Schools, offices, hotels and shops put up whiteboards, framed pictures and signs for a day or a week and then need the floor back. They need a folding display easel that stands on the floor, that one person can carry, open and close without tools, and that goes into a cupboard between uses.

The board is only set on the easel, never fastened, and its height is changed by hand. Once open, the easel must not fold up when somebody knocks a leg. Closed, it must stay closed while it is carried. It should fold with the board supports left on, at any height setting. It is used in dry rooms, on carpet, tile and parquet, not always flat, and must not mark them.

We are a metal furniture and shop-fittings firm. We work wire, sheet and tube, weld, and have our own paint line and packing benches. Regular suppliers do castings, turned parts, plastics, woodwork, plating, springs and fasteners.

| Target | Value |
|---|---|
| Yearly volume | 20,000 |
| Works cost | 15 euros at most |
| Mass | 5 kg at most |
| Height, open | 1,300 to 1,600 mm |
| Floor space, open | 1,000 x 700 mm at most |
| Size, folded | 1,700 x 200 x 150 mm at most |
| Board | to 15 kg; 600 to 1,200 mm high, 700 mm wide or more, 10 to 40 mm thick |
| Overload | 1.5 times the board's weight, no lasting bend |
| Board's lower edge | from 600 mm or lower to 850 mm or higher, in steps of 170 mm at most |
| Board's lean | 8 to 20 degrees |
| Floor slope without tipping, fully loaded | 5 degrees |
| Hand force to open or close | 30 N at most |
| Careless hand pressing down on the open frame | 100 N, no lasting bend |

---

**What the loads come to**

Board and easel at their limits weigh 20 kg, or 196 N. I take 98 N as the worst load on any one foot. Each board support carries 75 N, and 113 N in overload.

**Standing on any floor within 5 kg**

1. *Three legs.* Three feet stand firm on an uneven floor. A fourth leg would add about 1 kg, which the mass limit has no room for.

2. *Steel tube, 25 x 25 x 1 mm.* The three legs (1,500, 1,500 and 1,440 mm) weigh 93 mm² x 4,440 mm x 7.85 g/cm³ = 3.2 kg. A 1.5 mm wall makes that 4.8 kg and breaks the limit. Aluminium would save mass that nobody asks for and costs more, so the 15 euros decide for mild steel. The worst place is the spreader hole in a front leg, 186 mm sideways and 130 mm fore and aft of its foot. There 98 N gives about 26 + 25 = 51 MPa, against a yield of 235.

3. *The stance.* The front legs open 14.7 degrees each way. The rear leg stands 22 degrees behind their plane and is shorter, so the front legs lean back 10.6 degrees. That lean is the board's backrest.

**One movement that opens and locks three legs**

4. *A folding spreader that passes its straight line.* A chain would cost less, but it holds only against pull, and a knock from outside would fold the frame. Two side links, 230 mm between holes, meet at a centre bracket that stops 8 mm below the line of their outer pivots. An inward knock on a front leg then presses them harder on the stop.

5. *The rear leg on the same bracket.* A 320 mm rear link ties it there, so one push moves all three legs. The link slopes down to the leg, so its pull holds the bracket on its stop. Its leg rivet sits 832.27 mm below the leg's bolt, which lets a one-piece link fold.

6. *Links of S355 strip, 22 x 3 mm.* A 100 N hand on the bracket puts 50 N on each outer pivot. The bending is 50 x 210 = 10.5 N m where the link meets the stop, or 43 MPa. The right link is cranked 4 mm to pass behind the left one and its 1 mm washer, so both outer ends lie alike on the legs.

7. *Bracket of 2.5 mm sheet.* Its top is the stop, and a lug turned down behind carries the rear link. It is 40 mm wide, so each link presses on it 20 mm from the rivet, with 50 x 230 / 20 = 575 N.

8. *Drag at the outer pivots.* Folded, the links point upward and their weight tends to open the legs. A wave washer behind each front leg resists this. I estimate 1.9 N m of drag per pivot, which is 2 x 1.9 / 0.23 = 17 N at the hand while the links are near level. Near the folded end the links have little leverage, so there the user moves the legs themselves. Nor can the drag hold the rear leg up when the easel is carried flat with that leg underneath. A hook-and-loop strap, 20 x 500 mm, therefore stays looped on the rear leg and goes round all three legs for carrying.

**Joints that can be tightened hard and still turn**

9. *Sleeves and shoulders.* A nut tightened on a 1 mm tube wall would either crush it or be left loose. Every pivot bolt therefore clamps a steel sleeve, and the leg turns on that. The M6 nuts take 5 N m, about 4.2 kN, which is 230 MPa in the 8 x 0.8 mm sleeve of S355. The other three spreader pivots are shoulder rivets, which cost less than bolt, sleeve and nut.

10. *Head of two 2 mm pressings.* The front legs swing on M8 bolts 78 mm apart. The rear leg swings on an M6 cross bolt between them and folds with its upper end in the gap. The head plate covers most of the tube ends, and its sides stop the open front legs, so the head can't rock. The head back is a hat section that carries the rear leg. The same two bolts hold both pressings, with no welding.

**Holding a loose board at four heights**

11. *Hooks bolted through holes.* A sliding clamp would have to hold 113 N by friction on paint. An M8 bolt through the tube doesn't slip. Four holes at a 155 mm pitch give steps of 147 mm in height. The bolt stays screwed into the hook, and a wing nut behind the leg needs no tool.

12. *Hook of 4 mm sheet.* At the 18 mm wide root, 75 N x 73 mm = 5.5 N m gives 114 MPa, and 171 in overload. The shelf droops 10 degrees from square to the leg, which makes it nearly level front to back. The hooks sit 340 to 577 mm apart, within a 700 mm board.

13. *A ramp at the back of each shelf.* A nylon stop rises from the shelf to the face of the leg at about 41 degrees, steep for wood, metal or plastic on nylon. A board set down against the legs slides forward on it until its lower edge is about 20 mm off them. A peg would be simpler, but a 10 mm board could stand behind it or on top of it. Without it, an edge pushed right back in the two lower holes would meet the spreader's bolt heads, 9.6 mm proud, and the board would lean less than 8 degrees. In the upper of these holes the centre bracket, 8 mm proud and only 26 mm above that edge, would tip it about 7 degrees forward, so that it could fall. The hole for the stop's stud leaves 14.4 mm of the shelf's width, where 75 N x 60 mm = 4.5 N m gives 117 MPa, and 176 in overload, slightly more than at the root.

**Making 20,000 a year**

- Legs: saw welded tube, drill in a jig, countersink the exit burrs, powder coat. Square cuts and stock drill sizes.
- Head plate, head back, bracket, hooks: progressive dies, tumble, powder coat. One thickness per piece and, on the head plate and bracket, reliefs where bends end. The hooks are tapped, and their threads plugged for coating.
- Links: blanked and pierced in one stroke, with the crank bent afterwards, then powder coated.
- Sleeves: sawn tube, zinc plated. Length is the dimension that matters.
- Rivets: cold headed in C10C, zinc plated, spun over at assembly.
- Feet: moulded in TPE. A galvanised steel plate in each keeps the tube's edge off the sole.
- Board stops: moulded in PA66, hollow from below, each with a stud.
- Bought: M8 x 45, M6 x 40 and M6 x 45 bolts, lock nuts, wing nuts, hook-and-loop straps, and steel, nylon and wave washers.

**Assembly, from the spreader outward**

1. Rivet both side links to the bracket, then the rear link to its lug and to the rear leg.
2. Fit sleeve, washers, strap and foot to the rear leg, and bolt it into the head back.
3. Put the front legs, with feet, sleeves and washers, into the head back. Add the head plate and tighten both head bolts.
4. Bolt the side links to the front legs with their wave washers, at 5 N m.
5. Put a stop on each hook, melt its stud over beneath the shelf, screw in the hook's bolt, and fit the hooks at equal height.
6. Open, lock, fold and strap each easel.

**Check against the brief**

| Target | Verdict |
|---|---|
| 20,000 a year | Met: every process above suits it |
| Works cost | Not costed; served by plain steel tube, pressings without welds, and rivets. Suppliers' prices and our own work times must be added up against the 15 euros before release |
| Mass | Met: 4.6 kg |
| Open height | Met: 1,445 mm |
| Floor space | Met: 860 x 580 mm |
| Folded size | Met: about 1,511 x 170 x 122 mm, hooks on |
| 15 kg board, and 1.5 times | Met by calculation: hook 176 MPa against 235, at the stop's hole, legs below 80 |
| Board size | Met: 60 mm of shelf between stop and lip, where a leaning 40 mm board takes about 42, and hooks at most 577 mm apart |
| Lower edge | Met: about 510 to 955 mm, steps of 147 |
| Lean | Met: about 11 to 13 degrees with the board pushed back to the stops. In the lowest holes a 1,200 mm board meets the head bolts, 9.8 mm proud and 923 mm above its edge, at 10.6 + atan(10 / 923) = 11.2 degrees, and a 600 mm board meets the legs at 10.6 + atan(20 / 600) = 12.5. It is about 17.5 for a 10 mm board against the lips |
| 5 degree slope | To be tested; estimate 7 degrees with a 1,200 mm board in the top holes |
| Hand force | To be tested; estimate 17 N at the lock, or about 25 N with the shorter side links asked for below, and the legs moved by hand near the folded end |
| Stays closed when carried | Met with the strap closed. Carried flat with the rear leg underneath, that leg's 10.3 N x 0.71 m = 7.3 N m would beat the drag alone, about 3.6 N m there. The strap sits 1.2 m down the leg, so even without the drag it takes only 7.3 / 1.2 = 6 N. Upright, the links' weight of 4 N pushes each front leg outward with 4 / 2 x 39 / 227 = 0.3 N |
| Can't fold when knocked | Met for an inward knock on a front leg: the centre stops 8 mm past the line. To be tested for an outward one, which pulls the links toward straight. Missed for the rear leg, where a knock from behind pushes the bracket up along the sloping link: 17 N / sin 8.6° = 114 N in that link beats the drag, and a kick gives more. A catch, released by hand, must lock the side links to each other when open |
| 100 N careless hand | To be tested: the bracket averages about 175 MPa where its top meets its face, but the load enters at the ends. The cranked link's end alone puts 575 N x 8.35 mm = 4.8 N m on its 20 mm of width, or 230 MPa against 235. The bracket must therefore be of S355, like the links; the model still has S235. The centre rivet's 6 mm tail, bent by the same forces, has yet to be worked out |
| No marks on floors | To be tested: soft feet |
| Height changed without tools | Met: wing nuts |
| Folds at any height setting | Missed: not with hooks in the second hole from the top |

The links close over part of that second hole, so those hooks must be moved first. The side links must become shorter and their pivots move up the legs, above the highest hooks and their board stops, which reach to 464 mm below the head bolts. That layout has to be worked out together with the rear link, whose slope it flattens, and may cost the heights above about 850 mm. With pivots 450 mm below the head bolts, the side links would be about 154 mm long, and the same drag would take 2 x 1.9 / 0.154 = 25 N at the hand.

The shelves also tilt sideways with the legs, by 14.7 degrees, so a board rests on the outer edge of each shelf. That can dent a picture frame, so each shelf needs a soft pad, which isn't drawn yet.

The catch has to be worked out with that layout: the slope of the rear link sets its load, the shorter links set its room, and it must stand a kick on the rear leg. The model below has neither the catch nor the new layout. Both hold up its release, the catch above all, since a board can fall without it.

design.py (build123d, millimetres) builds the pieces and their assembly, and ends with product, the parts list, where each made piece names the folder of its shop programs.

FILE: design.py
"""Folding tripod display easel.

The frame is laid out upright: the origin lies midway between the head bolts, on the front faces of the
front legs, with y toward the rear. It is then leaned back until all three feet stand on the floor.
"""
from math import acos, asin, atan2, cos, degrees, hypot, radians, sin, sqrt, tan

from build123d import *


# Legs
TUBE, TUBE_R = 25, 2.5
TUBE_WALL = 1
FRONT_LENGTH, REAR_LENGTH = 1500, 1440  # the shorter rear leg gives the lean
FRONT_TOP, REAR_TOP = 20, 13  # tube above its head bolt
SPREADER_AT = 750  # down the front leg from its head bolt
HOOK_FIRST, HOOK_PITCH, HOOK_PLACES, HOOK_HOLE = 515, 155, 4, 10
M6_HOLE, M8_HOLE = 6.5, 8.5  # for M6 and M8 bolts, with room for the coat

# Legs and links turn on sleeves that the bolts clamp end to end, or on the shoulders of rivets
PIN, PIN_WALL, HEAD_PIN, HEAD_PIN_WALL = 8, 0.8, 12, 1.5  # outside and wall: the front legs' head sleeves are the larger
PLAY, END_PLAY = 0.3, 0.5  # across and along a pivot, with room for the coat
PIN_HOLE, HEAD_PIN_HOLE = PIN + PLAY, HEAD_PIN + PLAY
RIVET_HEAD, RIVET_K, RIVET_R = 13, 2, 0.5  # head, its height and its edge
TAIL, TAIL_HOLE, SET_D, SET_K = 6, 6.2, 9, 1.3  # a rivet's tail, its hole, and the low head that is spun on it

# Foot
FOOT_HIGH, FOOT_WALL, DRAFT = 16, 1.6, 0.6
FOOT_SOLE, FOOT_GRIP, FOOT_LEAD = 2.5, 0.4, 0.5  # sole, how much the soft bore is under the tube, lead-in
RIB_Z, RIB_W, RIB_H = 6, 2, 0.3  # grip ring in the bore
PLATE, PLATE_T = 24.3, 1  # steel plate that keeps the tube's edge off the sole

# Bought parts
THIN, WASHER, HOOK_WASHER, HEAD_WASHER = 1, 1.6, 2, 2.5  # thickness of the washers
STRAP_W, STRAP_T, STRAP_AT = 20, 6, 1200  # width, thickness wound up, and place down the rear leg
WAVE_D, WAVE_T, WAVE = 15, 0.5, 1.9  # wave washer, light enough for the tube's wall, and its fitted height; it is 2.5 high when free

# Head
SHEET, SHEET_R, CORNER = 2, 2, 2  # thickness, inside bend radius, corners of the blanks
HEAD_BOLT_X = 39
HEAD_ABOVE, HEAD_BELOW, HEAD_SLOPE = 27, 28, radians(8.5)  # the face, and the slant of its sides
PLATE_Y, WING_Y = -HEAD_WASHER, TUBE + HEAD_WASHER + PLAY  # inner faces of the head plate and of the head back's wings
SIDE_END = 27  # rear edge of the side flanges, which stop the front legs
TOP_W, TOP_END = 88, WING_Y + SHEET  # the top flange covers the tube ends
NOTCH_W, NOTCH_DEEP = 2, 6  # relief at each end of its bend
BACK_W, BACK_ABOVE, BACK_BELOW = 104, 20, 26  # head back
REAR_BOLT_Y, REAR_BOLT_DOWN = 18, 10
EAR_X = TUBE / 2 + THIN + PLAY  # inner face of each ear

# Spreader
LINK, LINK_W, LINK_T = 230, 22, 3  # hole to hole, width, thickness
REAR_LINK = 320  # sets the depth of the stance
PAST_CENTRE = 8  # the centre rivet stops this far below the outer pivots; play adds up to 2
CRANK = LINK_T + THIN  # takes the right link behind the left one
CRANK_AT, CRANK_ANGLE, CRANK_R = 66, 10, 6  # from the centre, clear of the other link and of the leg when folded
BRACKET_W, BRACKET_BELOW, BRACKET_T, BRACKET_R = 40, 11, 2.5, 2
LUG_Y, LUG_FROM, LUG_BELOW = 15, 4.5, 9  # lug for the rear link: its hole, its front edge, its lower edge
BRACKET_END = 22.5  # rear edge of top and lug, on which the rear leg closes
RELIEF, FILLET = 2.5, 1.25  # notch beside the lug's bend; small corners
FACE_Y, LUG_X = -THIN - LINK_T - WASHER, -TUBE / 2  # inside of the bracket's face, outside of its lug

# Hook
HOOK_T, HOOK_R, HOOK_THREAD = 4, 4, 8  # thickness, inside bend radius, tapped hole that keeps its bolt from turning
SADDLE_W, SADDLE_H, CHEEK = 28, 28, 18  # inside width, height, and reach beside the leg
SHELF_Z, SHELF, SHELF_ROOT = 26, 80, 18  # top above the bolt, leg to lip, width at the leg
DROOP = 10  # takes the lean out of the shelf, so that a board doesn't slide back toward the leg
LIP_W, LIP_H, LIP_HOLE = 24, 31, 6
STOP_AT, STOP_STUD, STOP_HOLE, STOP_HEAD = 14, 4, 4.2, 7  # board stop: its stud from the leg's end of the shelf, stud, hole, and the head melted on it
STOP_W, STOP_H, STOP_TOE, STOP_WALL, STOP_GAP = 16, 24, 2, 2, 0.2  # its width, height at the leg and at the toe, wall, and room to the leg
NECK_R = 1  # between saddle and shelf
LIP = Pos(0, -HOOK_T / 2, SHELF_Z - HOOK_T / 2) * Rot(DROOP, 0, 0) * Pos(0, -SHELF, 0)  # corner of shelf and lip
STOP = LIP * Pos(0, SHELF - STOP_AT, HOOK_T / 2)  # where the board stop's stud enters the top of the shelf
SHELF_FROM = (HOOK_R + HOOK_T / 2) * tan(radians(45 + DROOP / 2))  # from the other corner to the end of its bend

# Lengths of the sleeves and of the rivets' shoulders
LARGE_SLEEVE, SMALL_SLEEVE, LINK_SLEEVE = WING_Y - PLATE_Y, 2 * EAR_X, LINK_T + THIN + TUBE + WAVE
LUG_SHOULDER = THIN + LINK_T + END_PLAY
CENTRE_SHOULDER, LEG_SHOULDER = WASHER + LINK_T + LUG_SHOULDER, TUBE - TUBE_WALL + LUG_SHOULDER

# Open: the links bear on the bracket's top, and the front legs on the lower ends of the head plate's sides.
SAG = asin(PAST_CENTRE / LINK)
SPLAY = asin((LINK * cos(SAG) - HEAD_BOLT_X) / SPREADER_AT)
CENTRE_DOWN = SPREADER_AT * cos(SPLAY) + PAST_CENTRE
STOP_Z = (LINK_W / 2 + BRACKET_W / 2 * sin(SAG)) / cos(SAG)  # underside of the bracket's top
SIDE_X = HEAD_BOLT_X + HEAD_BELOW * tan(SPLAY) + (TUBE / 2 - SHEET_R * cos(SPLAY - HEAD_SLOPE)) / cos(SPLAY)  # lower end of a side's bend
SIDE_LENGTH = (HEAD_ABOVE + HEAD_BELOW) / cos(HEAD_SLOPE)
# Folded: the front legs hang parallel and the rear leg lies on the bracket's rear edge. This places its rivet.
FOLD = acos(HEAD_BOLT_X / LINK)
FOLDED_DOWN = SPREADER_AT - LINK * sin(FOLD) - REAR_BOLT_DOWN
EDGE = (FOLDED_DOWN - STOP_Z - BRACKET_T, BRACKET_END - REAR_BOLT_Y)
REAR_FOLDED = atan2(EDGE[1], EDGE[0]) + asin(TUBE / 2 / hypot(*EDGE))
LUG_FOLDED = Vector(FOLDED_DOWN, LUG_Y - REAR_BOLT_Y).rotate(Axis.Z, -degrees(REAR_FOLDED))
REAR_RIVET_AT = round(LUG_FOLDED.X + sqrt(REAR_LINK**2 - LUG_FOLDED.Y**2), 2)  # as low as a one-piece link needs to fold
# Open again: the rear link sets the rear leg's angle. It slopes down to the leg, so its pull holds the bracket on its stop.
LUG_OPEN = (CENTRE_DOWN - REAR_BOLT_DOWN, LUG_Y - REAR_BOLT_Y)
REACH = hypot(*LUG_OPEN)
REAR_OPEN = atan2(LUG_OPEN[1], LUG_OPEN[0]) + acos((REACH**2 + REAR_RIVET_AT**2 - REAR_LINK**2) / (2 * REACH * REAR_RIVET_AT))

# Holes of a leg: distance down from its head bolt, size in the near wall, size in the far wall
HOOK_HOLES = [(HOOK_FIRST + i * HOOK_PITCH, HOOK_HOLE, HOOK_HOLE) for i in range(HOOK_PLACES)]
FRONT_HOLES = [(0, HEAD_PIN_HOLE, HEAD_PIN_HOLE), (SPREADER_AT, PIN_HOLE, PIN_HOLE)] + HOOK_HOLES
REAR_HOLES = [(0, PIN_HOLE, PIN_HOLE), (REAR_RIVET_AT, PIN_HOLE, TAIL_HOLE)]
UP, DOWN = (Align.CENTER, Align.CENTER, Align.MIN), (Align.CENTER, Align.CENTER, Align.MAX)


def bent(points, thickness, radius):
    """Section of bent sheet, from the corners of its middle line and its inside radius."""
    with BuildSketch() as section:
        with BuildLine():
            FilletPolyline(*points, radius=radius + thickness / 2)
        trace(line_width=thickness)
    return section.sketch


def leg(length, top, holes, across):
    """Square tube hanging from its head bolt; the plane `across` faces its near wall."""
    with BuildPart() as tube:
        with BuildSketch(Plane.XY.offset(top)):
            RectangleRounded(TUBE, TUBE, TUBE_R)
            offset(amount=-TUBE_WALL, mode=Mode.SUBTRACT)
        extrude(amount=-length)
        for down, near, far in holes:
            with Locations(across), Locations((0, -down)):
                Cylinder(near / 2, TUBE, align=UP, mode=Mode.SUBTRACT)
                Cylinder(far / 2, TUBE, align=DOWN, mode=Mode.SUBTRACT)
    return tube.part


def make_front_leg():
    return leg(FRONT_LENGTH, FRONT_TOP, FRONT_HOLES, Plane.XZ)


def make_rear_leg():
    return leg(REAR_LENGTH, REAR_TOP, REAR_HOLES, Plane(origin=(0, 0, 0), x_dir=(0, -1, 0), z_dir=(-1, 0, 0)))


def sleeve(d, wall, length):
    with BuildPart() as tube:
        Cylinder(d / 2, length, align=UP)
        Hole(d / 2 - wall)
    return tube.part


def make_large_sleeve():
    return sleeve(HEAD_PIN, HEAD_PIN_WALL, LARGE_SLEEVE)


def make_small_sleeve():
    return sleeve(PIN, PIN_WALL, SMALL_SLEEVE)


def make_link_sleeve():
    return sleeve(PIN, PIN_WALL, LINK_SLEEVE)


def rivet(shoulder, tail, is_set=True):
    """Shoulder rivet. The shoulder stands on the sheet at z = 0, and the tail is spun over beneath that sheet."""
    with BuildPart() as pin:
        with Locations((0, 0, shoulder)):
            Cylinder(RIVET_HEAD / 2, RIVET_K, align=UP)
        fillet(pin.edges().group_by(Axis.Z)[-1], RIVET_R)
        Cylinder(PIN / 2, shoulder, align=UP)
        Cylinder(TAIL / 2, tail, align=DOWN)
        if is_set:
            with Locations((0, 0, -tail)):
                Cylinder(SET_D / 2, SET_K, align=DOWN)
            fillet(pin.edges().group_by(Axis.Z)[0], 0.9 * SET_K)
    return pin.part


def make_centre_rivet():
    return rivet(CENTRE_SHOULDER, BRACKET_T)


def make_lug_rivet():
    return rivet(LUG_SHOULDER, BRACKET_T)


def make_leg_rivet():
    """Its shoulder bears inside the tube's far wall, so that setting it can't squeeze the tube."""
    return rivet(LEG_SHOULDER, TUBE_WALL)


def ramp(points, width):
    """Block with this section fore and aft, and with draft on its sides."""
    with BuildPart() as block:
        with BuildSketch(Plane.YZ):
            Polygon(*points, align=None)
        extrude(amount=STOP_W, both=True)
        with BuildSketch():
            Rectangle(width, 4 * STOP_H)
        extrude(amount=STOP_H + 1, taper=DRAFT, mode=Mode.INTERSECT)
    return block.part


def make_board_stop():
    """Hollow ramp on a hook's shelf. It reaches back to the leg, so that a board slides forward, clear of the spreader.

    The origin is its stud, on top of the shelf; the stud is melted over beneath."""
    slant, toe = tan(radians(DROOP)), -STOP_STUD
    back = STOP_AT + HOOK_T / 2 * (1 / cos(radians(DROOP)) + slant) - STOP_GAP
    crest = back + STOP_H * slant
    rise = (STOP_H - STOP_TOE) / (crest - toe)
    near, far = STOP_STUD, back - STOP_WALL  # ends of the hollow
    roof = [(y, STOP_TOE + rise * (y - toe) - 1.4 * STOP_WALL) for y in (far, near)]
    with BuildPart() as stop:
        add(ramp([(toe, 0), (back, 0), (crest, STOP_H), (toe, STOP_TOE)], STOP_W))
        add(ramp([(near, 0), (far, 0), *roof], STOP_W - 2 * STOP_WALL), mode=Mode.SUBTRACT)
        Cylinder(STOP_STUD / 2, HOOK_T, align=DOWN)
        with Locations((0, 0, -HOOK_T)):
            Cylinder(STOP_HEAD / 2, SET_K, align=DOWN)
        fillet(stop.edges().group_by(Axis.Z)[0], 0.9 * SET_K)
    return stop.part


def make_foot_plate():
    with BuildPart() as plate:
        with BuildSketch():
            RectangleRounded(PLATE, PLATE, TUBE_R)
        extrude(amount=PLATE_T)
    return plate.part


def make_foot():
    """Soft cap over the tube; the floor of its bore is z = 0."""
    deep = FOOT_HIGH - FOOT_SOLE
    with BuildPart() as foot:
        with BuildSketch(Plane.XY.offset(deep)):
            RectangleRounded(TUBE + 2 * FOOT_WALL, TUBE + 2 * FOOT_WALL, TUBE_R + FOOT_WALL)
        extrude(amount=FOOT_HIGH, dir=(0, 0, -1), taper=DRAFT)
        fillet(foot.edges().group_by(Axis.Z)[0], FOOT_WALL)
        with BuildSketch(Plane.XY.offset(deep)) as mouth:
            RectangleRounded(TUBE - FOOT_GRIP, TUBE - FOOT_GRIP, TUBE_R - FOOT_GRIP / 2)
        extrude(amount=deep, dir=(0, 0, -1), taper=DRAFT, mode=Mode.SUBTRACT)
        chamfer(foot.faces().sort_by(Axis.Z)[-1].inner_wires()[0].edges(), FOOT_LEAD)
        with BuildSketch(Plane.XY.offset(RIB_Z)):
            add(mouth.sketch_local)
            offset(amount=-RIB_H, mode=Mode.SUBTRACT)
        extrude(amount=RIB_W)
    return foot.part


def make_head_plate():
    """Face, top and two sides. The open legs bear on the sides, so that the head can't rock and swing the rear leg askew."""
    face, top, turn = PLATE_Y - SHEET / 2, HEAD_ABOVE - SHEET / 2, SHEET_R + SHEET / 2
    side = Plane(Pos(SIDE_X, 0, -HEAD_BELOW) * Rot(0, -degrees(HEAD_SLOPE), 0))
    with BuildPart() as plate:
        with BuildSketch(Plane.XZ.offset(-PLATE_Y)):
            Polygon((TOP_W / 2, -HEAD_BELOW), (SIDE_X, -HEAD_BELOW), (SIDE_X - SIDE_LENGTH * sin(HEAD_SLOPE), HEAD_ABOVE),
                    (TOP_W / 2, HEAD_ABOVE), align=None)
        extrude(amount=SHEET)
        with BuildSketch(side):
            add(bent([(-SHEET, face), (turn, face), (turn, SIDE_END)], SHEET, SHEET_R))
            split(bisect_by=Plane.YZ)
        extrude(amount=SIDE_LENGTH)
        fillet(plate.edges().filter_by(Axis(side.origin, side.x_dir)).group_by(Axis.Y)[-1], CORNER)
        with BuildSketch(Plane.YZ):
            add(bent([(face, -HEAD_BELOW), (face, top), (TOP_END, top)], SHEET, SHEET_R))
        extrude(amount=TOP_W / 2)
        fillet(plate.edges().sort_by_distance((TOP_W / 2, TOP_END, top))[0], CORNER)
        with BuildSketch(Plane.XZ.offset(-PLATE_Y)):
            with Locations(((TOP_W + NOTCH_W) / 2, HEAD_ABOVE)):
                SlotOverall(2 * NOTCH_DEEP, NOTCH_W, rotation=90)
            with Locations((HEAD_BOLT_X, 0)):
                Circle(M8_HOLE / 2)
        extrude(amount=SHEET, mode=Mode.SUBTRACT)
        mirror(about=Plane.YZ)
    return plate.part


def make_head_back():
    """Hat section: its web bears on the head plate, its ears carry the rear leg, its wings back the front legs."""
    ear, web, wing = EAR_X + SHEET / 2, PLATE_Y + SHEET / 2, WING_Y + SHEET / 2
    side = [(ear, web), (ear, wing), (BACK_W / 2, wing)]
    with BuildPart() as back:
        with BuildSketch(Plane.XY.offset(-BACK_BELOW)):
            add(bent([(-x, y) for x, y in side[::-1]] + side, SHEET, SHEET_R))
        extrude(amount=BACK_ABOVE + BACK_BELOW)
        ends = back.edges().filter_by(Axis.Y).group_by(Axis.X)
        fillet(ends[0] + ends[-1], CORNER)
        with Locations(Plane.XZ.offset(-wing)), GridLocations(2 * HEAD_BOLT_X, 0, 2, 1):
            Hole(M8_HOLE / 2)
        with Locations(Plane.YZ), Locations((REAR_BOLT_Y, -REAR_BOLT_DOWN)):
            Hole(M6_HOLE / 2)
    return back.part


def bar(length, thickness):
    """Round ends, and a hole in each; the first is the origin."""
    with BuildPart() as link:
        with BuildSketch():
            with Locations((length / 2, 0)):
                SlotCenterToCenter(length, LINK_W)
            with Locations((0, 0), (length, 0)):
                Circle(PIN_HOLE / 2, mode=Mode.SUBTRACT)
        extrude(amount=thickness)
    return link.part


def make_link():
    return bar(LINK, LINK_T)


def make_rear_link():
    return bar(REAR_LINK, LINK_T)


def make_cranked_link():
    """The right link, whose inner end lies on z = 0."""
    low, high, run = LINK_T / 2, LINK_T / 2 + CRANK, CRANK / tan(radians(CRANK_ANGLE))
    with BuildPart() as link:
        with BuildSketch(Plane.XZ):
            add(bent([(-LINK_W, low), (CRANK_AT, low), (CRANK_AT + run, high), (LINK + LINK_W, high)], LINK_T, CRANK_R))
        extrude(amount=LINK_W, both=True)
        add(bar(LINK, LINK_T + CRANK), mode=Mode.INTERSECT)
    return link.part


def make_centre_bracket():
    """Angle over the side links, whose top stops them. Behind them the top is turned down as the rear link's lug."""
    half = BRACKET_T / 2
    face, top, lug = FACE_Y - half, STOP_Z + half, LUG_X + half
    root = LUG_X + BRACKET_T + BRACKET_R  # where the lug's bend leaves the top
    with BuildPart() as bracket:
        with BuildSketch(Plane.YZ):
            add(bent([(face, -BRACKET_BELOW), (face, top), (LUG_FROM, top)], BRACKET_T, BRACKET_R))
        extrude(amount=BRACKET_W / 2, both=True)
        with BuildSketch(Plane.XY.offset(STOP_Z)):
            with Locations((root + RELIEF - BRACKET_W / 2, LUG_FROM - RELIEF / 2)):
                SlotOverall(BRACKET_W, RELIEF)
        extrude(amount=BRACKET_T, mode=Mode.SUBTRACT)
        with BuildSketch(Plane.XZ.offset(-LUG_FROM)):
            add(bent([(lug, -LUG_BELOW), (lug, top), (BRACKET_W / 2, top)], BRACKET_T, BRACKET_R))
        extrude(amount=LUG_FROM - BRACKET_END)
        corners = [(x, face, -BRACKET_BELOW) for x in (-BRACKET_W / 2, BRACKET_W / 2)]
        corners += [(lug, y, -LUG_BELOW) for y in (LUG_FROM, BRACKET_END)] + [(BRACKET_W / 2, BRACKET_END, top)]
        fillet([bracket.edges().sort_by_distance(corner)[0] for corner in corners], CORNER)
        fillet(bracket.edges().sort_by_distance((-BRACKET_W / 2, LUG_FROM - RELIEF, top))[0], FILLET)
        with Locations(Plane.XZ, Plane.YZ.shift_origin((0, LUG_Y, 0))):
            Hole(TAIL_HOLE / 2)
    return bracket.part


def make_hook():
    """Saddle round the leg, shelf and lip; the origin is its bolt hole, on the leg's front face."""
    half = HOOK_T / 2
    cheek, eye = SADDLE_W / 2 + half, LIP * Pos(0, 0, LIP_H - LIP_W / 2 - half)
    with BuildPart() as hook:
        with BuildSketch(Plane.YZ):
            lip = [(place.position.Y, place.position.Z) for place in (LIP, eye)]
            add(bent([(-half, 0), (-half, SHELF_Z - half), *lip], HOOK_T, HOOK_R))
        extrude(amount=LIP_W, both=True)
        with BuildSketch(LIP):  # the shelf widens toward the lip
            side = [(LIP_W / 2, -HOOK_T), (LIP_W / 2, HOOK_R + half), (SHELF_ROOT / 2, SHELF - SHELF_FROM), (SHELF_ROOT / 2, SHELF + HOOK_T)]
            Polygon(*side, *[(-x, y) for x, y in side[::-1]], align=None)
        extrude(amount=LIP_H, both=True, mode=Mode.INTERSECT)
        with BuildSketch(Plane.XY.offset(-SADDLE_H / 2)):
            add(bent([(-cheek, CHEEK), (-cheek, -half), (cheek, -half), (cheek, CHEEK)], HOOK_T, HOOK_R))
        extrude(amount=SADDLE_H)
        fillet(hook.edges().filter_by(Axis.X).group_by(Axis.Y)[-1], CORNER)
        fillet([hook.edges().sort_by_distance((side * SHELF_ROOT / 2, -half, SADDLE_H / 2))[0] for side in (-1, 1)], NECK_R)
        with BuildSketch(eye * Rot(90, 0, 0)):
            Circle(LIP_W / 2)
            Rectangle(LIP_W, LIP_W, align=(Align.CENTER, Align.MAX), mode=Mode.SUBTRACT)
        extrude(amount=half, both=True)
        with Locations(eye * Rot(90, 0, 0)):
            Cylinder(LIP_HOLE / 2, HOOK_T, mode=Mode.SUBTRACT)
        with Locations(STOP):
            Cylinder(STOP_HOLE / 2, HOOK_T, align=DOWN, mode=Mode.SUBTRACT)
        with Locations(Plane.XZ):
            Cylinder(HOOK_THREAD / 2, HOOK_T, align=UP, mode=Mode.SUBTRACT)
    return hook.part


# Bought parts, with plain threads. Across flats, head height, height of the lock nut's hexagon, whole height of the nut:
HEX = {6: (10, 4, 5.2, 7), 8: (13, 5.3, 6.8, 9.2)}
WING_D, WING_SPAN, WING_HIGH, WING_T, WING_BOSS, WING_NOSE, WING_DEEP = 8, 39, 20, 2.8, 16, 13, 10

def hexagon(flats, height):
    with BuildPart() as body:
        Cylinder(flats / sqrt(3), height, align=UP)
        chamfer(body.edges().filter_by(GeomType.CIRCLE), 0.075 * flats)
        with BuildSketch():
            RegularPolygon(flats / 2, 6, major_radius=False, rotation=30)
        extrude(amount=height, mode=Mode.INTERSECT)
    return body.part


def make_bolt(d, length):
    with BuildPart() as bolt:
        Cylinder(d / 2, length, align=DOWN)
        chamfer(bolt.edges().group_by(Axis.Z)[0], 0.6)
        add(hexagon(*HEX[d][:2]))
    return bolt.part


def make_lock_nut(d):
    flats, _, body, height = HEX[d]
    with BuildPart() as nut:
        Cylinder(0.47 * flats, height, align=UP)
        fillet(nut.edges().group_by(Axis.Z)[-1], 0.07 * flats)
        add(hexagon(flats, body))
        Hole(d / 2)
    return nut.part


def make_washer(d, thickness, times=2):
    """A plain washer is twice as wide as its bolt, a large one three times."""
    with BuildPart() as washer:
        Cylinder(times * d / 2, thickness, align=UP)
        Hole(d / 2 + (0.2 if d < 12 else 0.5))
    return washer.part


def make_wave_washer():
    rise = (WAVE - WAVE_T) / 2
    rims = [Edge.make_spline([Vector(d / 2, 0, rise + rise * cos(radians(3 * a))).rotate(Axis.Z, a) for a in range(0, 360, 10)], periodic=True)
            for d in (PIN + 0.4, WAVE_D)]
    with BuildPart() as washer:
        extrude(Face.make_surface_from_curves(*rims), amount=WAVE_T, dir=(0, 0, 1))
    return washer.part


def make_strap():
    """Hook-and-loop strap, wound up tight round the rear leg as it is while the easel stands open."""
    with BuildPart() as strap:
        with BuildSketch():
            RectangleRounded(TUBE + 2 * STRAP_T, TUBE + 2 * STRAP_T, TUBE_R + STRAP_T)
            RectangleRounded(TUBE, TUBE, TUBE_R, mode=Mode.SUBTRACT)
        extrude(amount=STRAP_W)
    return strap.part


def make_wing_nut():
    with BuildPart() as nut:
        for side in (-1, 1):
            with BuildSketch(Plane.YZ):
                with Locations((side * (WING_SPAN / 2 - 0.3 * WING_HIGH), 0.7 * WING_HIGH)):
                    Circle(0.3 * WING_HIGH)
                with Locations((side * 0.38 * WING_NOSE, WING_DEEP / 2)):
                    Circle(0.36 * WING_DEEP)
                make_hull()
            extrude(amount=WING_T / 2, both=True)
        Cone(WING_BOSS / 2, WING_NOSE / 2, WING_DEEP, align=UP)
        Hole(WING_D / 2)
    return nut.part


def from_front(y):
    """On a pivot that runs fore and aft, z toward the front."""
    return Pos(0, y, 0) * Rot(90, 0, 0)


def from_rear(y):
    return Pos(0, y, 0) * Rot(-90, 0, 0)


def from_left(x):
    """On a pivot that runs across, z toward the left."""
    return Pos(x, 0, 0) * Rot(0, -90, 0)


def from_right(x):
    return Pos(x, 0, 0) * Rot(0, 90, 0)


if __name__ == "__main__":
    foot, foot_plate, hook, front_leg = make_foot(), make_foot_plate(), make_hook(), make_front_leg()
    large_sleeve, link_sleeve, wave = make_large_sleeve(), make_link_sleeve(), make_wave_washer()
    thin, plain_6, plain_12 = make_washer(8, THIN), make_washer(6, WASHER), make_washer(12, HEAD_WASHER)
    large_6, large_8 = make_washer(6, WASHER, 3), make_washer(8, HOOK_WASHER, 3)
    nut_6, nut_8, wing_nut = make_lock_nut(6), make_lock_nut(8), make_wing_nut()
    bolt_8, bolt_6, board_stop = make_bolt(8, 45), make_bolt(6, 45), make_board_stop()

    # Upright
    left, right = [Pos(side * HEAD_BOLT_X, 0, 0) * Rot(0, -side * degrees(SPLAY), 0) for side in (-1, 1)]
    rear = Pos(0, REAR_BOLT_Y, -REAR_BOLT_DOWN) * Rot(degrees(REAR_OPEN), 0, 0)
    front_end, rear_end = Pos(0, TUBE / 2, FRONT_TOP - FRONT_LENGTH - PLATE_T), Pos(0, 0, REAR_TOP - REAR_LENGTH - PLATE_T)
    # Leaned back until the front and rear feet are level
    stride, lean = (rear * rear_end).position.Y, 0
    for _ in range(5):
        low = [(Rot(-lean, 0, 0) * end * foot).bounding_box().min.Z for end in (left * front_end, rear * rear_end)]
        lean += degrees((low[1] - low[0]) / stride)
    head = Pos(0, 0, -low[0]) * Rot(-lean, 0, 0)

    left, right, rear = head * left, head * right, head * rear
    fronts, ends = (left, right), (left * front_end, right * front_end, rear * rear_end)
    head_bolts = [head * Pos(side * HEAD_BOLT_X, 0, 0) for side in (-1, 1)]

    rear_bolt = head * Pos(0, REAR_BOLT_Y, -REAR_BOLT_DOWN)
    left_pivot, right_pivot = pivots = [place * Pos(0, 0, -SPREADER_AT) for place in fronts]
    hooks = [place * Pos(0, 0, -HOOK_HOLES[-1][0]) for place in fronts]
    centre = head * Pos(0, 0, -CENTRE_DOWN)
    lug_pivot, rear_pivot = centre * Pos(0, LUG_Y, 0), rear * Pos(0, 0, -REAR_RIVET_AT)
    rear_link = Plane((lug_pivot * Pos(LUG_X - THIN, 0, 0)).position, rear_pivot.position - lug_pivot.position, (-1, 0, 0)).location

    assembly = Compound(children=[
        head * make_head_plate(),  # Head plate-1
        head * make_head_back(),  # Head back-1
        *[place * Pos(0, TUBE / 2, 0) * front_leg for place in fronts],  # Front leg
        rear * make_rear_leg(),  # Rear leg-1
        *[place * foot for place in ends],  # Foot
        *[place * foot_plate for place in ends],  # Foot plate
        centre * from_front(-THIN) * Rot(0, 0, 180 - degrees(SAG)) * make_link(),  # Link-1
        centre * from_front(CRANK - THIN) * Rot(0, 0, degrees(SAG)) * make_cranked_link(),  # Cranked link-1
        rear_link * make_rear_link(),  # Rear link-1
        centre * make_centre_bracket(),  # Centre bracket-1
        *[place * hook for place in hooks],  # Hook
        *[place * from_front(PLATE_Y - SHEET) * bolt_8 for place in head_bolts],  # Head bolt
        *[place * from_rear(PLATE_Y) * large_sleeve for place in head_bolts],  # Large sleeve
        *[place * from_rear(y) * plain_12 for y in (PLATE_Y, WING_Y - HEAD_WASHER) for place in head_bolts],  # Head washer
        *[place * from_rear(WING_Y + SHEET) * nut_8 for place in head_bolts],  # Head nut
        rear_bolt * from_left(-EAR_X - SHEET) * make_bolt(6, 40),  # Pivot bolt-1
        rear_bolt * from_left(EAR_X) * make_small_sleeve(),  # Small sleeve-1
        *[place * from_front(-THIN - LINK_T - WASHER) * bolt_6 for place in pivots],  # Long pivot bolt
        *[place * from_front(-THIN - LINK_T) * plain_6 for place in pivots],  # Link washer
        *[place * from_rear(-THIN - LINK_T) * link_sleeve for place in pivots],  # Link sleeve
        *[place * from_front(0) * thin for place in pivots],  # Pivot washer
        *[place * from_rear(TUBE) * wave for place in pivots],  # Wave washer
        *[place * from_rear(TUBE + WAVE) * large_6 for place in pivots],  # Large washer
        *[place * from_rear(TUBE + WAVE + WASHER) * nut_6 for place in pivots],  # Lock nut
        rear_bolt * from_right(EAR_X + SHEET) * nut_6,  # Lock nut-3
        rear_bolt * from_left(-TUBE / 2) * thin,  # Pivot washer-3
        rear_bolt * from_right(TUBE / 2) * thin,  # Pivot washer-4
        centre * from_rear(FACE_Y) * make_centre_rivet(),  # Centre rivet-1
        centre * from_rear(FACE_Y) * make_washer(8, WASHER),  # Centre washer-1
        centre * from_front(0) * thin,  # Pivot washer-5
        lug_pivot * from_left(LUG_X) * make_lug_rivet(),  # Lug rivet-1
        lug_pivot * from_left(LUG_X) * thin,  # Pivot washer-6
        rear_pivot * from_left(TUBE / 2 - TUBE_WALL) * make_leg_rivet(),  # Leg rivet-1
        rear_pivot * from_left(-TUBE / 2) * thin,  # Pivot washer-7
        *[place * from_front(-HOOK_T) * bolt_8 for place in hooks],  # Hook bolt
        *[place * from_rear(TUBE) * large_8 for place in hooks],  # Hook washer
        *[place * from_rear(TUBE + HOOK_WASHER) * wing_nut for place in hooks],  # Wing nut
        *[place * STOP * board_stop for place in hooks],  # Board stop
        rear * Pos(0, 0, -STRAP_AT) * make_strap(),  # Strap-1
    ])

    GREY = "#626b70 paint"
    ACROSS, AFT, RISE = [tuple(v) for v in (Plane(head).x_dir, Plane(head).y_dir, Plane(head).z_dir)]
    LEFT, FORE, BELOW = [tuple(-Vector(v)) for v in (ACROSS, AFT, RISE)]
    TRAVEL = degrees(SAG + FOLD - SPLAY)  # of the left link on its leg
    UNSCREW = 12 * 360  # takes a wing nut off its bolt

    def hinge(name, on, moves, place, axis, **more):
        return {"name": name, "type": "hinge", "on": on, "moves": moves, "at": tuple(place.position), "axis": axis, **more}

    def hook_joints(side, n):
        """The wing nut is unscrewed, the washer is taken off, and the hook is drawn out of the leg with its bolt."""
        nut, washer, saddle = f"{side} wing nut", f"{side} hook washer", f"{side} hook"
        free = {"at": tuple(hooks[n - 1].position), "comes_out": True}
        return [{"name": saddle, "type": "slide", "on": f"{side} leg", "moves": saddle, "axis": FORE, "range": [0, 45],
                 "after": {nut: UNSCREW, washer: 15}, "holds_by": [f"Hook-{n}", f"Front leg-{n}"], **free},
                {"name": washer, "type": "slide", "on": f"{side} leg", "moves": washer, "axis": AFT, "range": [0, 15],
                 "after": {nut: UNSCREW}, "holds_by": [f"Wing nut-{n}", f"Hook washer-{n}"], **free},
                {"name": nut, "type": "screw", "on": saddle, "moves": nut, "axis": AFT, "pitch": 1.25, "range": [0, UNSCREW], **free}]

    def put(way, travel, *steps):
        """A step for each name, or list of names, that comes from this way."""
        return [{"put": step if isinstance(step, list) else [step], "from": way, "travel": travel} for step in steps]

    def group(name, first, *steps):
        return {"group": name, "steps": [{"put": [first]}, *steps]}

    def shod(n, place):
        """The plate is pushed into the foot, and the foot onto the leg."""
        up = Plane(place).z_dir
        return [group(f"foot {n}", f"Foot-{n}", *put(tuple(up), 20, f"Foot plate-{n}")), *put(tuple(-up), 30, f"@foot {n}")]

    def front(n, place):
        """A front leg goes up into the head with its sleeve and washers."""
        return [group(f"leg {n}", f"Front leg-{n}", *shod(n, place), *put(FORE, 40, f"Large sleeve-{n}", f"Head washer-{n}"),
                      *put(AFT, 10, f"Head washer-{n + 2}")), *put(tuple(-Plane(place).z_dir), 60, f"@leg {n}")]

    def made(folder, material="mild steel S235", finish=GREY, **more):
        return {"folder": folder, "material": material, "finish": finish, **more}

    def bought(name, material="zinc steel", finish="zinc steel"):
        return {"bought": name, "material": material, "finish": finish}

    product = {
        "name": "Folding tripod display easel",
        "yearly": 20000,
        "pieces": {
            "Head plate": made("head_plate"),
            "Head back": made("head_back"),
            "Front leg": made("front_leg"),
            "Rear leg": made("rear_leg"),
            "Foot": made("foot", "TPE", "#d3896c plastic"),
            "Foot plate": made("foot_plate", "galvanised steel DX51D", "zinc steel"),
            "Link": made("link", "structural steel S355"),
            "Cranked link": made("cranked_link", "structural steel S355"),
            "Rear link": made("rear_link", "structural steel S355"),
            "Centre bracket": made("centre_bracket"),
            "Hook": made("hook", threads=[{"male": False, "d": HOOK_THREAD, "pitch": 1.25, "from": [0, 0, 0], "to": [0, -HOOK_T, 0]}]),
            "Large sleeve": made("large_sleeve", "structural steel S355", "zinc steel"),
            "Small sleeve": made("small_sleeve", "structural steel S355", "zinc steel"),
            "Link sleeve": made("link_sleeve", "structural steel S355", "zinc steel"),
            "Centre rivet": made("centre_rivet", "cold-heading steel C10C", "zinc steel", set=True),
            "Lug rivet": made("lug_rivet", "cold-heading steel C10C", "zinc steel", set=True),
            "Leg rivet": made("leg_rivet", "cold-heading steel C10C", "zinc steel", set=True),
            "Board stop": made("board_stop", "pa66", "#626b70 plastic", set=True),
            "Head bolt": {"bought": "ISO4017 M8x45"},
            "Head washer": {"bought": "NYLON M12"},
            "Head nut": {"bought": "ISO7040 M8"},
            "Pivot bolt": {"bought": "ISO4017 M6x40"},
            "Long pivot bolt": {"bought": "ISO4017 M6x45"},
            "Link washer": {"bought": "ISO7089 M6"},
            "Pivot washer": bought("plastic washer M8, 8.4 x 16 x 1, thin, nylon", "pa66", "white nylon"),
            "Wave washer": bought("wave spring washer 8.4 x 15 x 0.5, for M8, three waves, 2.5 high when free", "spring steel", "bright steel"),
            "Large washer": bought("large or penny washer ISO7093 M6, 18 x 1.6, zinc steel"),
            "Centre washer": {"bought": "NYLON M8"},
            "Lock nut": {"bought": "ISO7040 M6"},  # tightened to 5 N m, so that the sleeve keeps its length
            "Hook bolt": {"bought": "ISO4017 M8x45"},
            "Hook washer": bought("large or penny washer ISO7093 M8, 24 x 2, zinc steel"),  # spans to the tube's corners
            "Wing nut": {"bought": "DIN315 M8"},
            "Strap": bought("hook-and-loop strap 20 x 500, with a slot to loop it on, nylon", "pa66", "#626b70 plastic"),
        },
        "bodies": {
            "head": ["Head plate-1", "Head back-1"],
            **{f"{side} leg": [f"{piece}-{n}" for piece in ("Front leg", "Foot", "Foot plate", "Long pivot bolt", "Link washer",
                                                            "Link sleeve", "Pivot washer", "Wave washer", "Large washer", "Lock nut")]
               for side, n in (("left", 1), ("right", 2))},
            "rear leg": ["Rear leg-1", "Foot-3", "Foot plate-3", "Leg rivet-1", "Pivot washer-7", "Strap-1"],
            "left link": ["Link-1"],
            "right link": ["Cranked link-1"],
            "rear link": ["Rear link-1"],
            "bracket": ["Centre bracket-1", "Centre rivet-1", "Centre washer-1", "Pivot washer-5", "Lug rivet-1", "Pivot washer-6"],
            "left hook": ["Hook-1", "Hook bolt-1", "Board stop-1"],
            "right hook": ["Hook-2", "Hook bolt-2", "Board stop-2"],
            "left hook washer": ["Hook washer-1"],
            "right hook washer": ["Hook washer-2"],
            "left wing nut": ["Wing nut-1"],
            "right wing nut": ["Wing nut-2"],
        },
        "joins": [["Foot-1", "Front leg-1", "press"], ["Foot-2", "Front leg-2", "press"], ["Foot-3", "Rear leg-1", "press"],
                  ["Centre rivet-1", "Centre bracket-1", "stake"], ["Lug rivet-1", "Centre bracket-1", "stake"],
                  ["Leg rivet-1", "Rear leg-1", "stake"], ["Board stop-1", "Hook-1", "stake"], ["Board stop-2", "Hook-2", "stake"],
                  ["Strap-1", "Rear leg-1", "press"]],
        "joints": [
            hinge("left swing", "head", "left leg", left, AFT),
            hinge("right swing", "head", "right leg", right, AFT),
            hinge("rear swing", "head", "rear leg", rear, ACROSS),
            # The wave washers give both side links a drag on their legs, which keeps the easel folded upright; for carrying, the strap does
            hinge("fold", "left leg", "left link", left_pivot, FORE, range=[0, TRAVEL], lifted=True, holds_by=["Pivot washer-1", "Link-1"]),
            hinge("right fold", "right leg", "right link", right_pivot, AFT, holds_by=["Pivot washer-2", "Cranked link-1"]),
            hinge("rear fold", "rear leg", "rear link", rear_pivot, ACROSS),
            hinge("centre", "left link", "bracket", centre, AFT),
            # The hooks go back in any of four holes. The links close over the second from the top, which must be empty for folding
            *hook_joints("left", 1),
            *hook_joints("right", 2),
        ],
        "loops": [
            {"between": ["right link", "bracket"], "at": tuple(centre.position), "axis": AFT},
            *[{"between": ["rear link", "bracket"], "at": tuple((lug_pivot * Pos(x, 0, 0)).position), "axis": ACROSS}
              for x in (LUG_X - LUG_SHOULDER, LUG_X)],  # one rivet, listed at both ends of its shoulder
        ],
        "stops": [
            {"joint": "fold", "at": 0, "between": ["Link-1", "Centre bracket-1"]},
            {"joint": "fold", "at": TRAVEL, "between": ["Rear leg-1", "Centre bracket-1"]},
        ],
        "order": [
            {"put": ["Centre bracket-1"]},
            *put(BELOW, 30, "Centre washer-1", "Link-1", "Pivot washer-5", "Cranked link-1"),
            *put(AFT, 40, "Centre rivet-1"),
            *put(LEFT, 30, "Pivot washer-6", "Rear link-1", "Lug rivet-1"),
            *put(ACROSS, 30, "Pivot washer-7", "Rear leg-1"),
            *put(LEFT, 40, "Leg rivet-1", "Small sleeve-1", "Pivot washer-3"),
            *put(ACROSS, 10, "Pivot washer-4"),
            *put(tuple(-Plane(rear).z_dir), 260, "Strap-1"),
            *shod(3, rear),
            *put(FORE, 80, "Head back-1"),
            *put(LEFT, 60, "Pivot bolt-1"),
            *put(ACROSS, 50, "Lock nut-3"),
            *front(1, left),
            *front(2, right),
            *put(FORE, 50, "Head plate-1", ["Head bolt-1", "Head bolt-2"]),
            *put(AFT, 30, ["Head nut-1", "Head nut-2"]),
            *put(BELOW, 25, ["Pivot washer-1", "Pivot washer-2"]),
            *put(FORE, 50, ["Link sleeve-1", "Link sleeve-2"], ["Link washer-1", "Link washer-2"], ["Long pivot bolt-1", "Long pivot bolt-2"]),
            *put(AFT, 30, ["Wave washer-1", "Wave washer-2"], ["Large washer-1", "Large washer-2"], ["Lock nut-1", "Lock nut-2"]),
            *[group(f"hook {n}", f"Hook-{n}", *put(tuple(Plane(place * STOP).z_dir), 40, f"Board stop-{n}"),
                    *put(FORE, 50, f"Hook bolt-{n}")) for n, place in enumerate(hooks, 1)],
            *put(FORE, 50, "@hook 1", "@hook 2"),
            *put(AFT, 30, ["Hook washer-1", "Hook washer-2"], ["Wing nut-1", "Wing nut-2"]),
        ],
        "show": [
            {"move": {"fold": TRAVEL}, "seconds": 2.5},
            {"move": {"fold": TRAVEL}, "seconds": 0.8},
            {"move": {"fold": 0}, "seconds": 2.7},
        ],
        "carries": [{"on": ["Hook-1", "Hook-2"], "newtons": 150}],  # the board also leans on the legs
        "spec": {"size": [860, 580, 1445], "grams": 4560, "loads": [
            {"on": "Centre bracket-1", "newtons": 100, "way": [0, 0, -1]},  # a hand that presses the spreader home
            *[{"on": f"Hook-{i + 1}", "newtons": 75, "way": [0, 0, -1], "at": tuple((place * LIP * Pos(0, HOOK_R + HOOK_T / 2, HOOK_T / 2)).position)}
              for i, place in enumerate(hooks)],  # the board, out at the lips
        ]},
    }
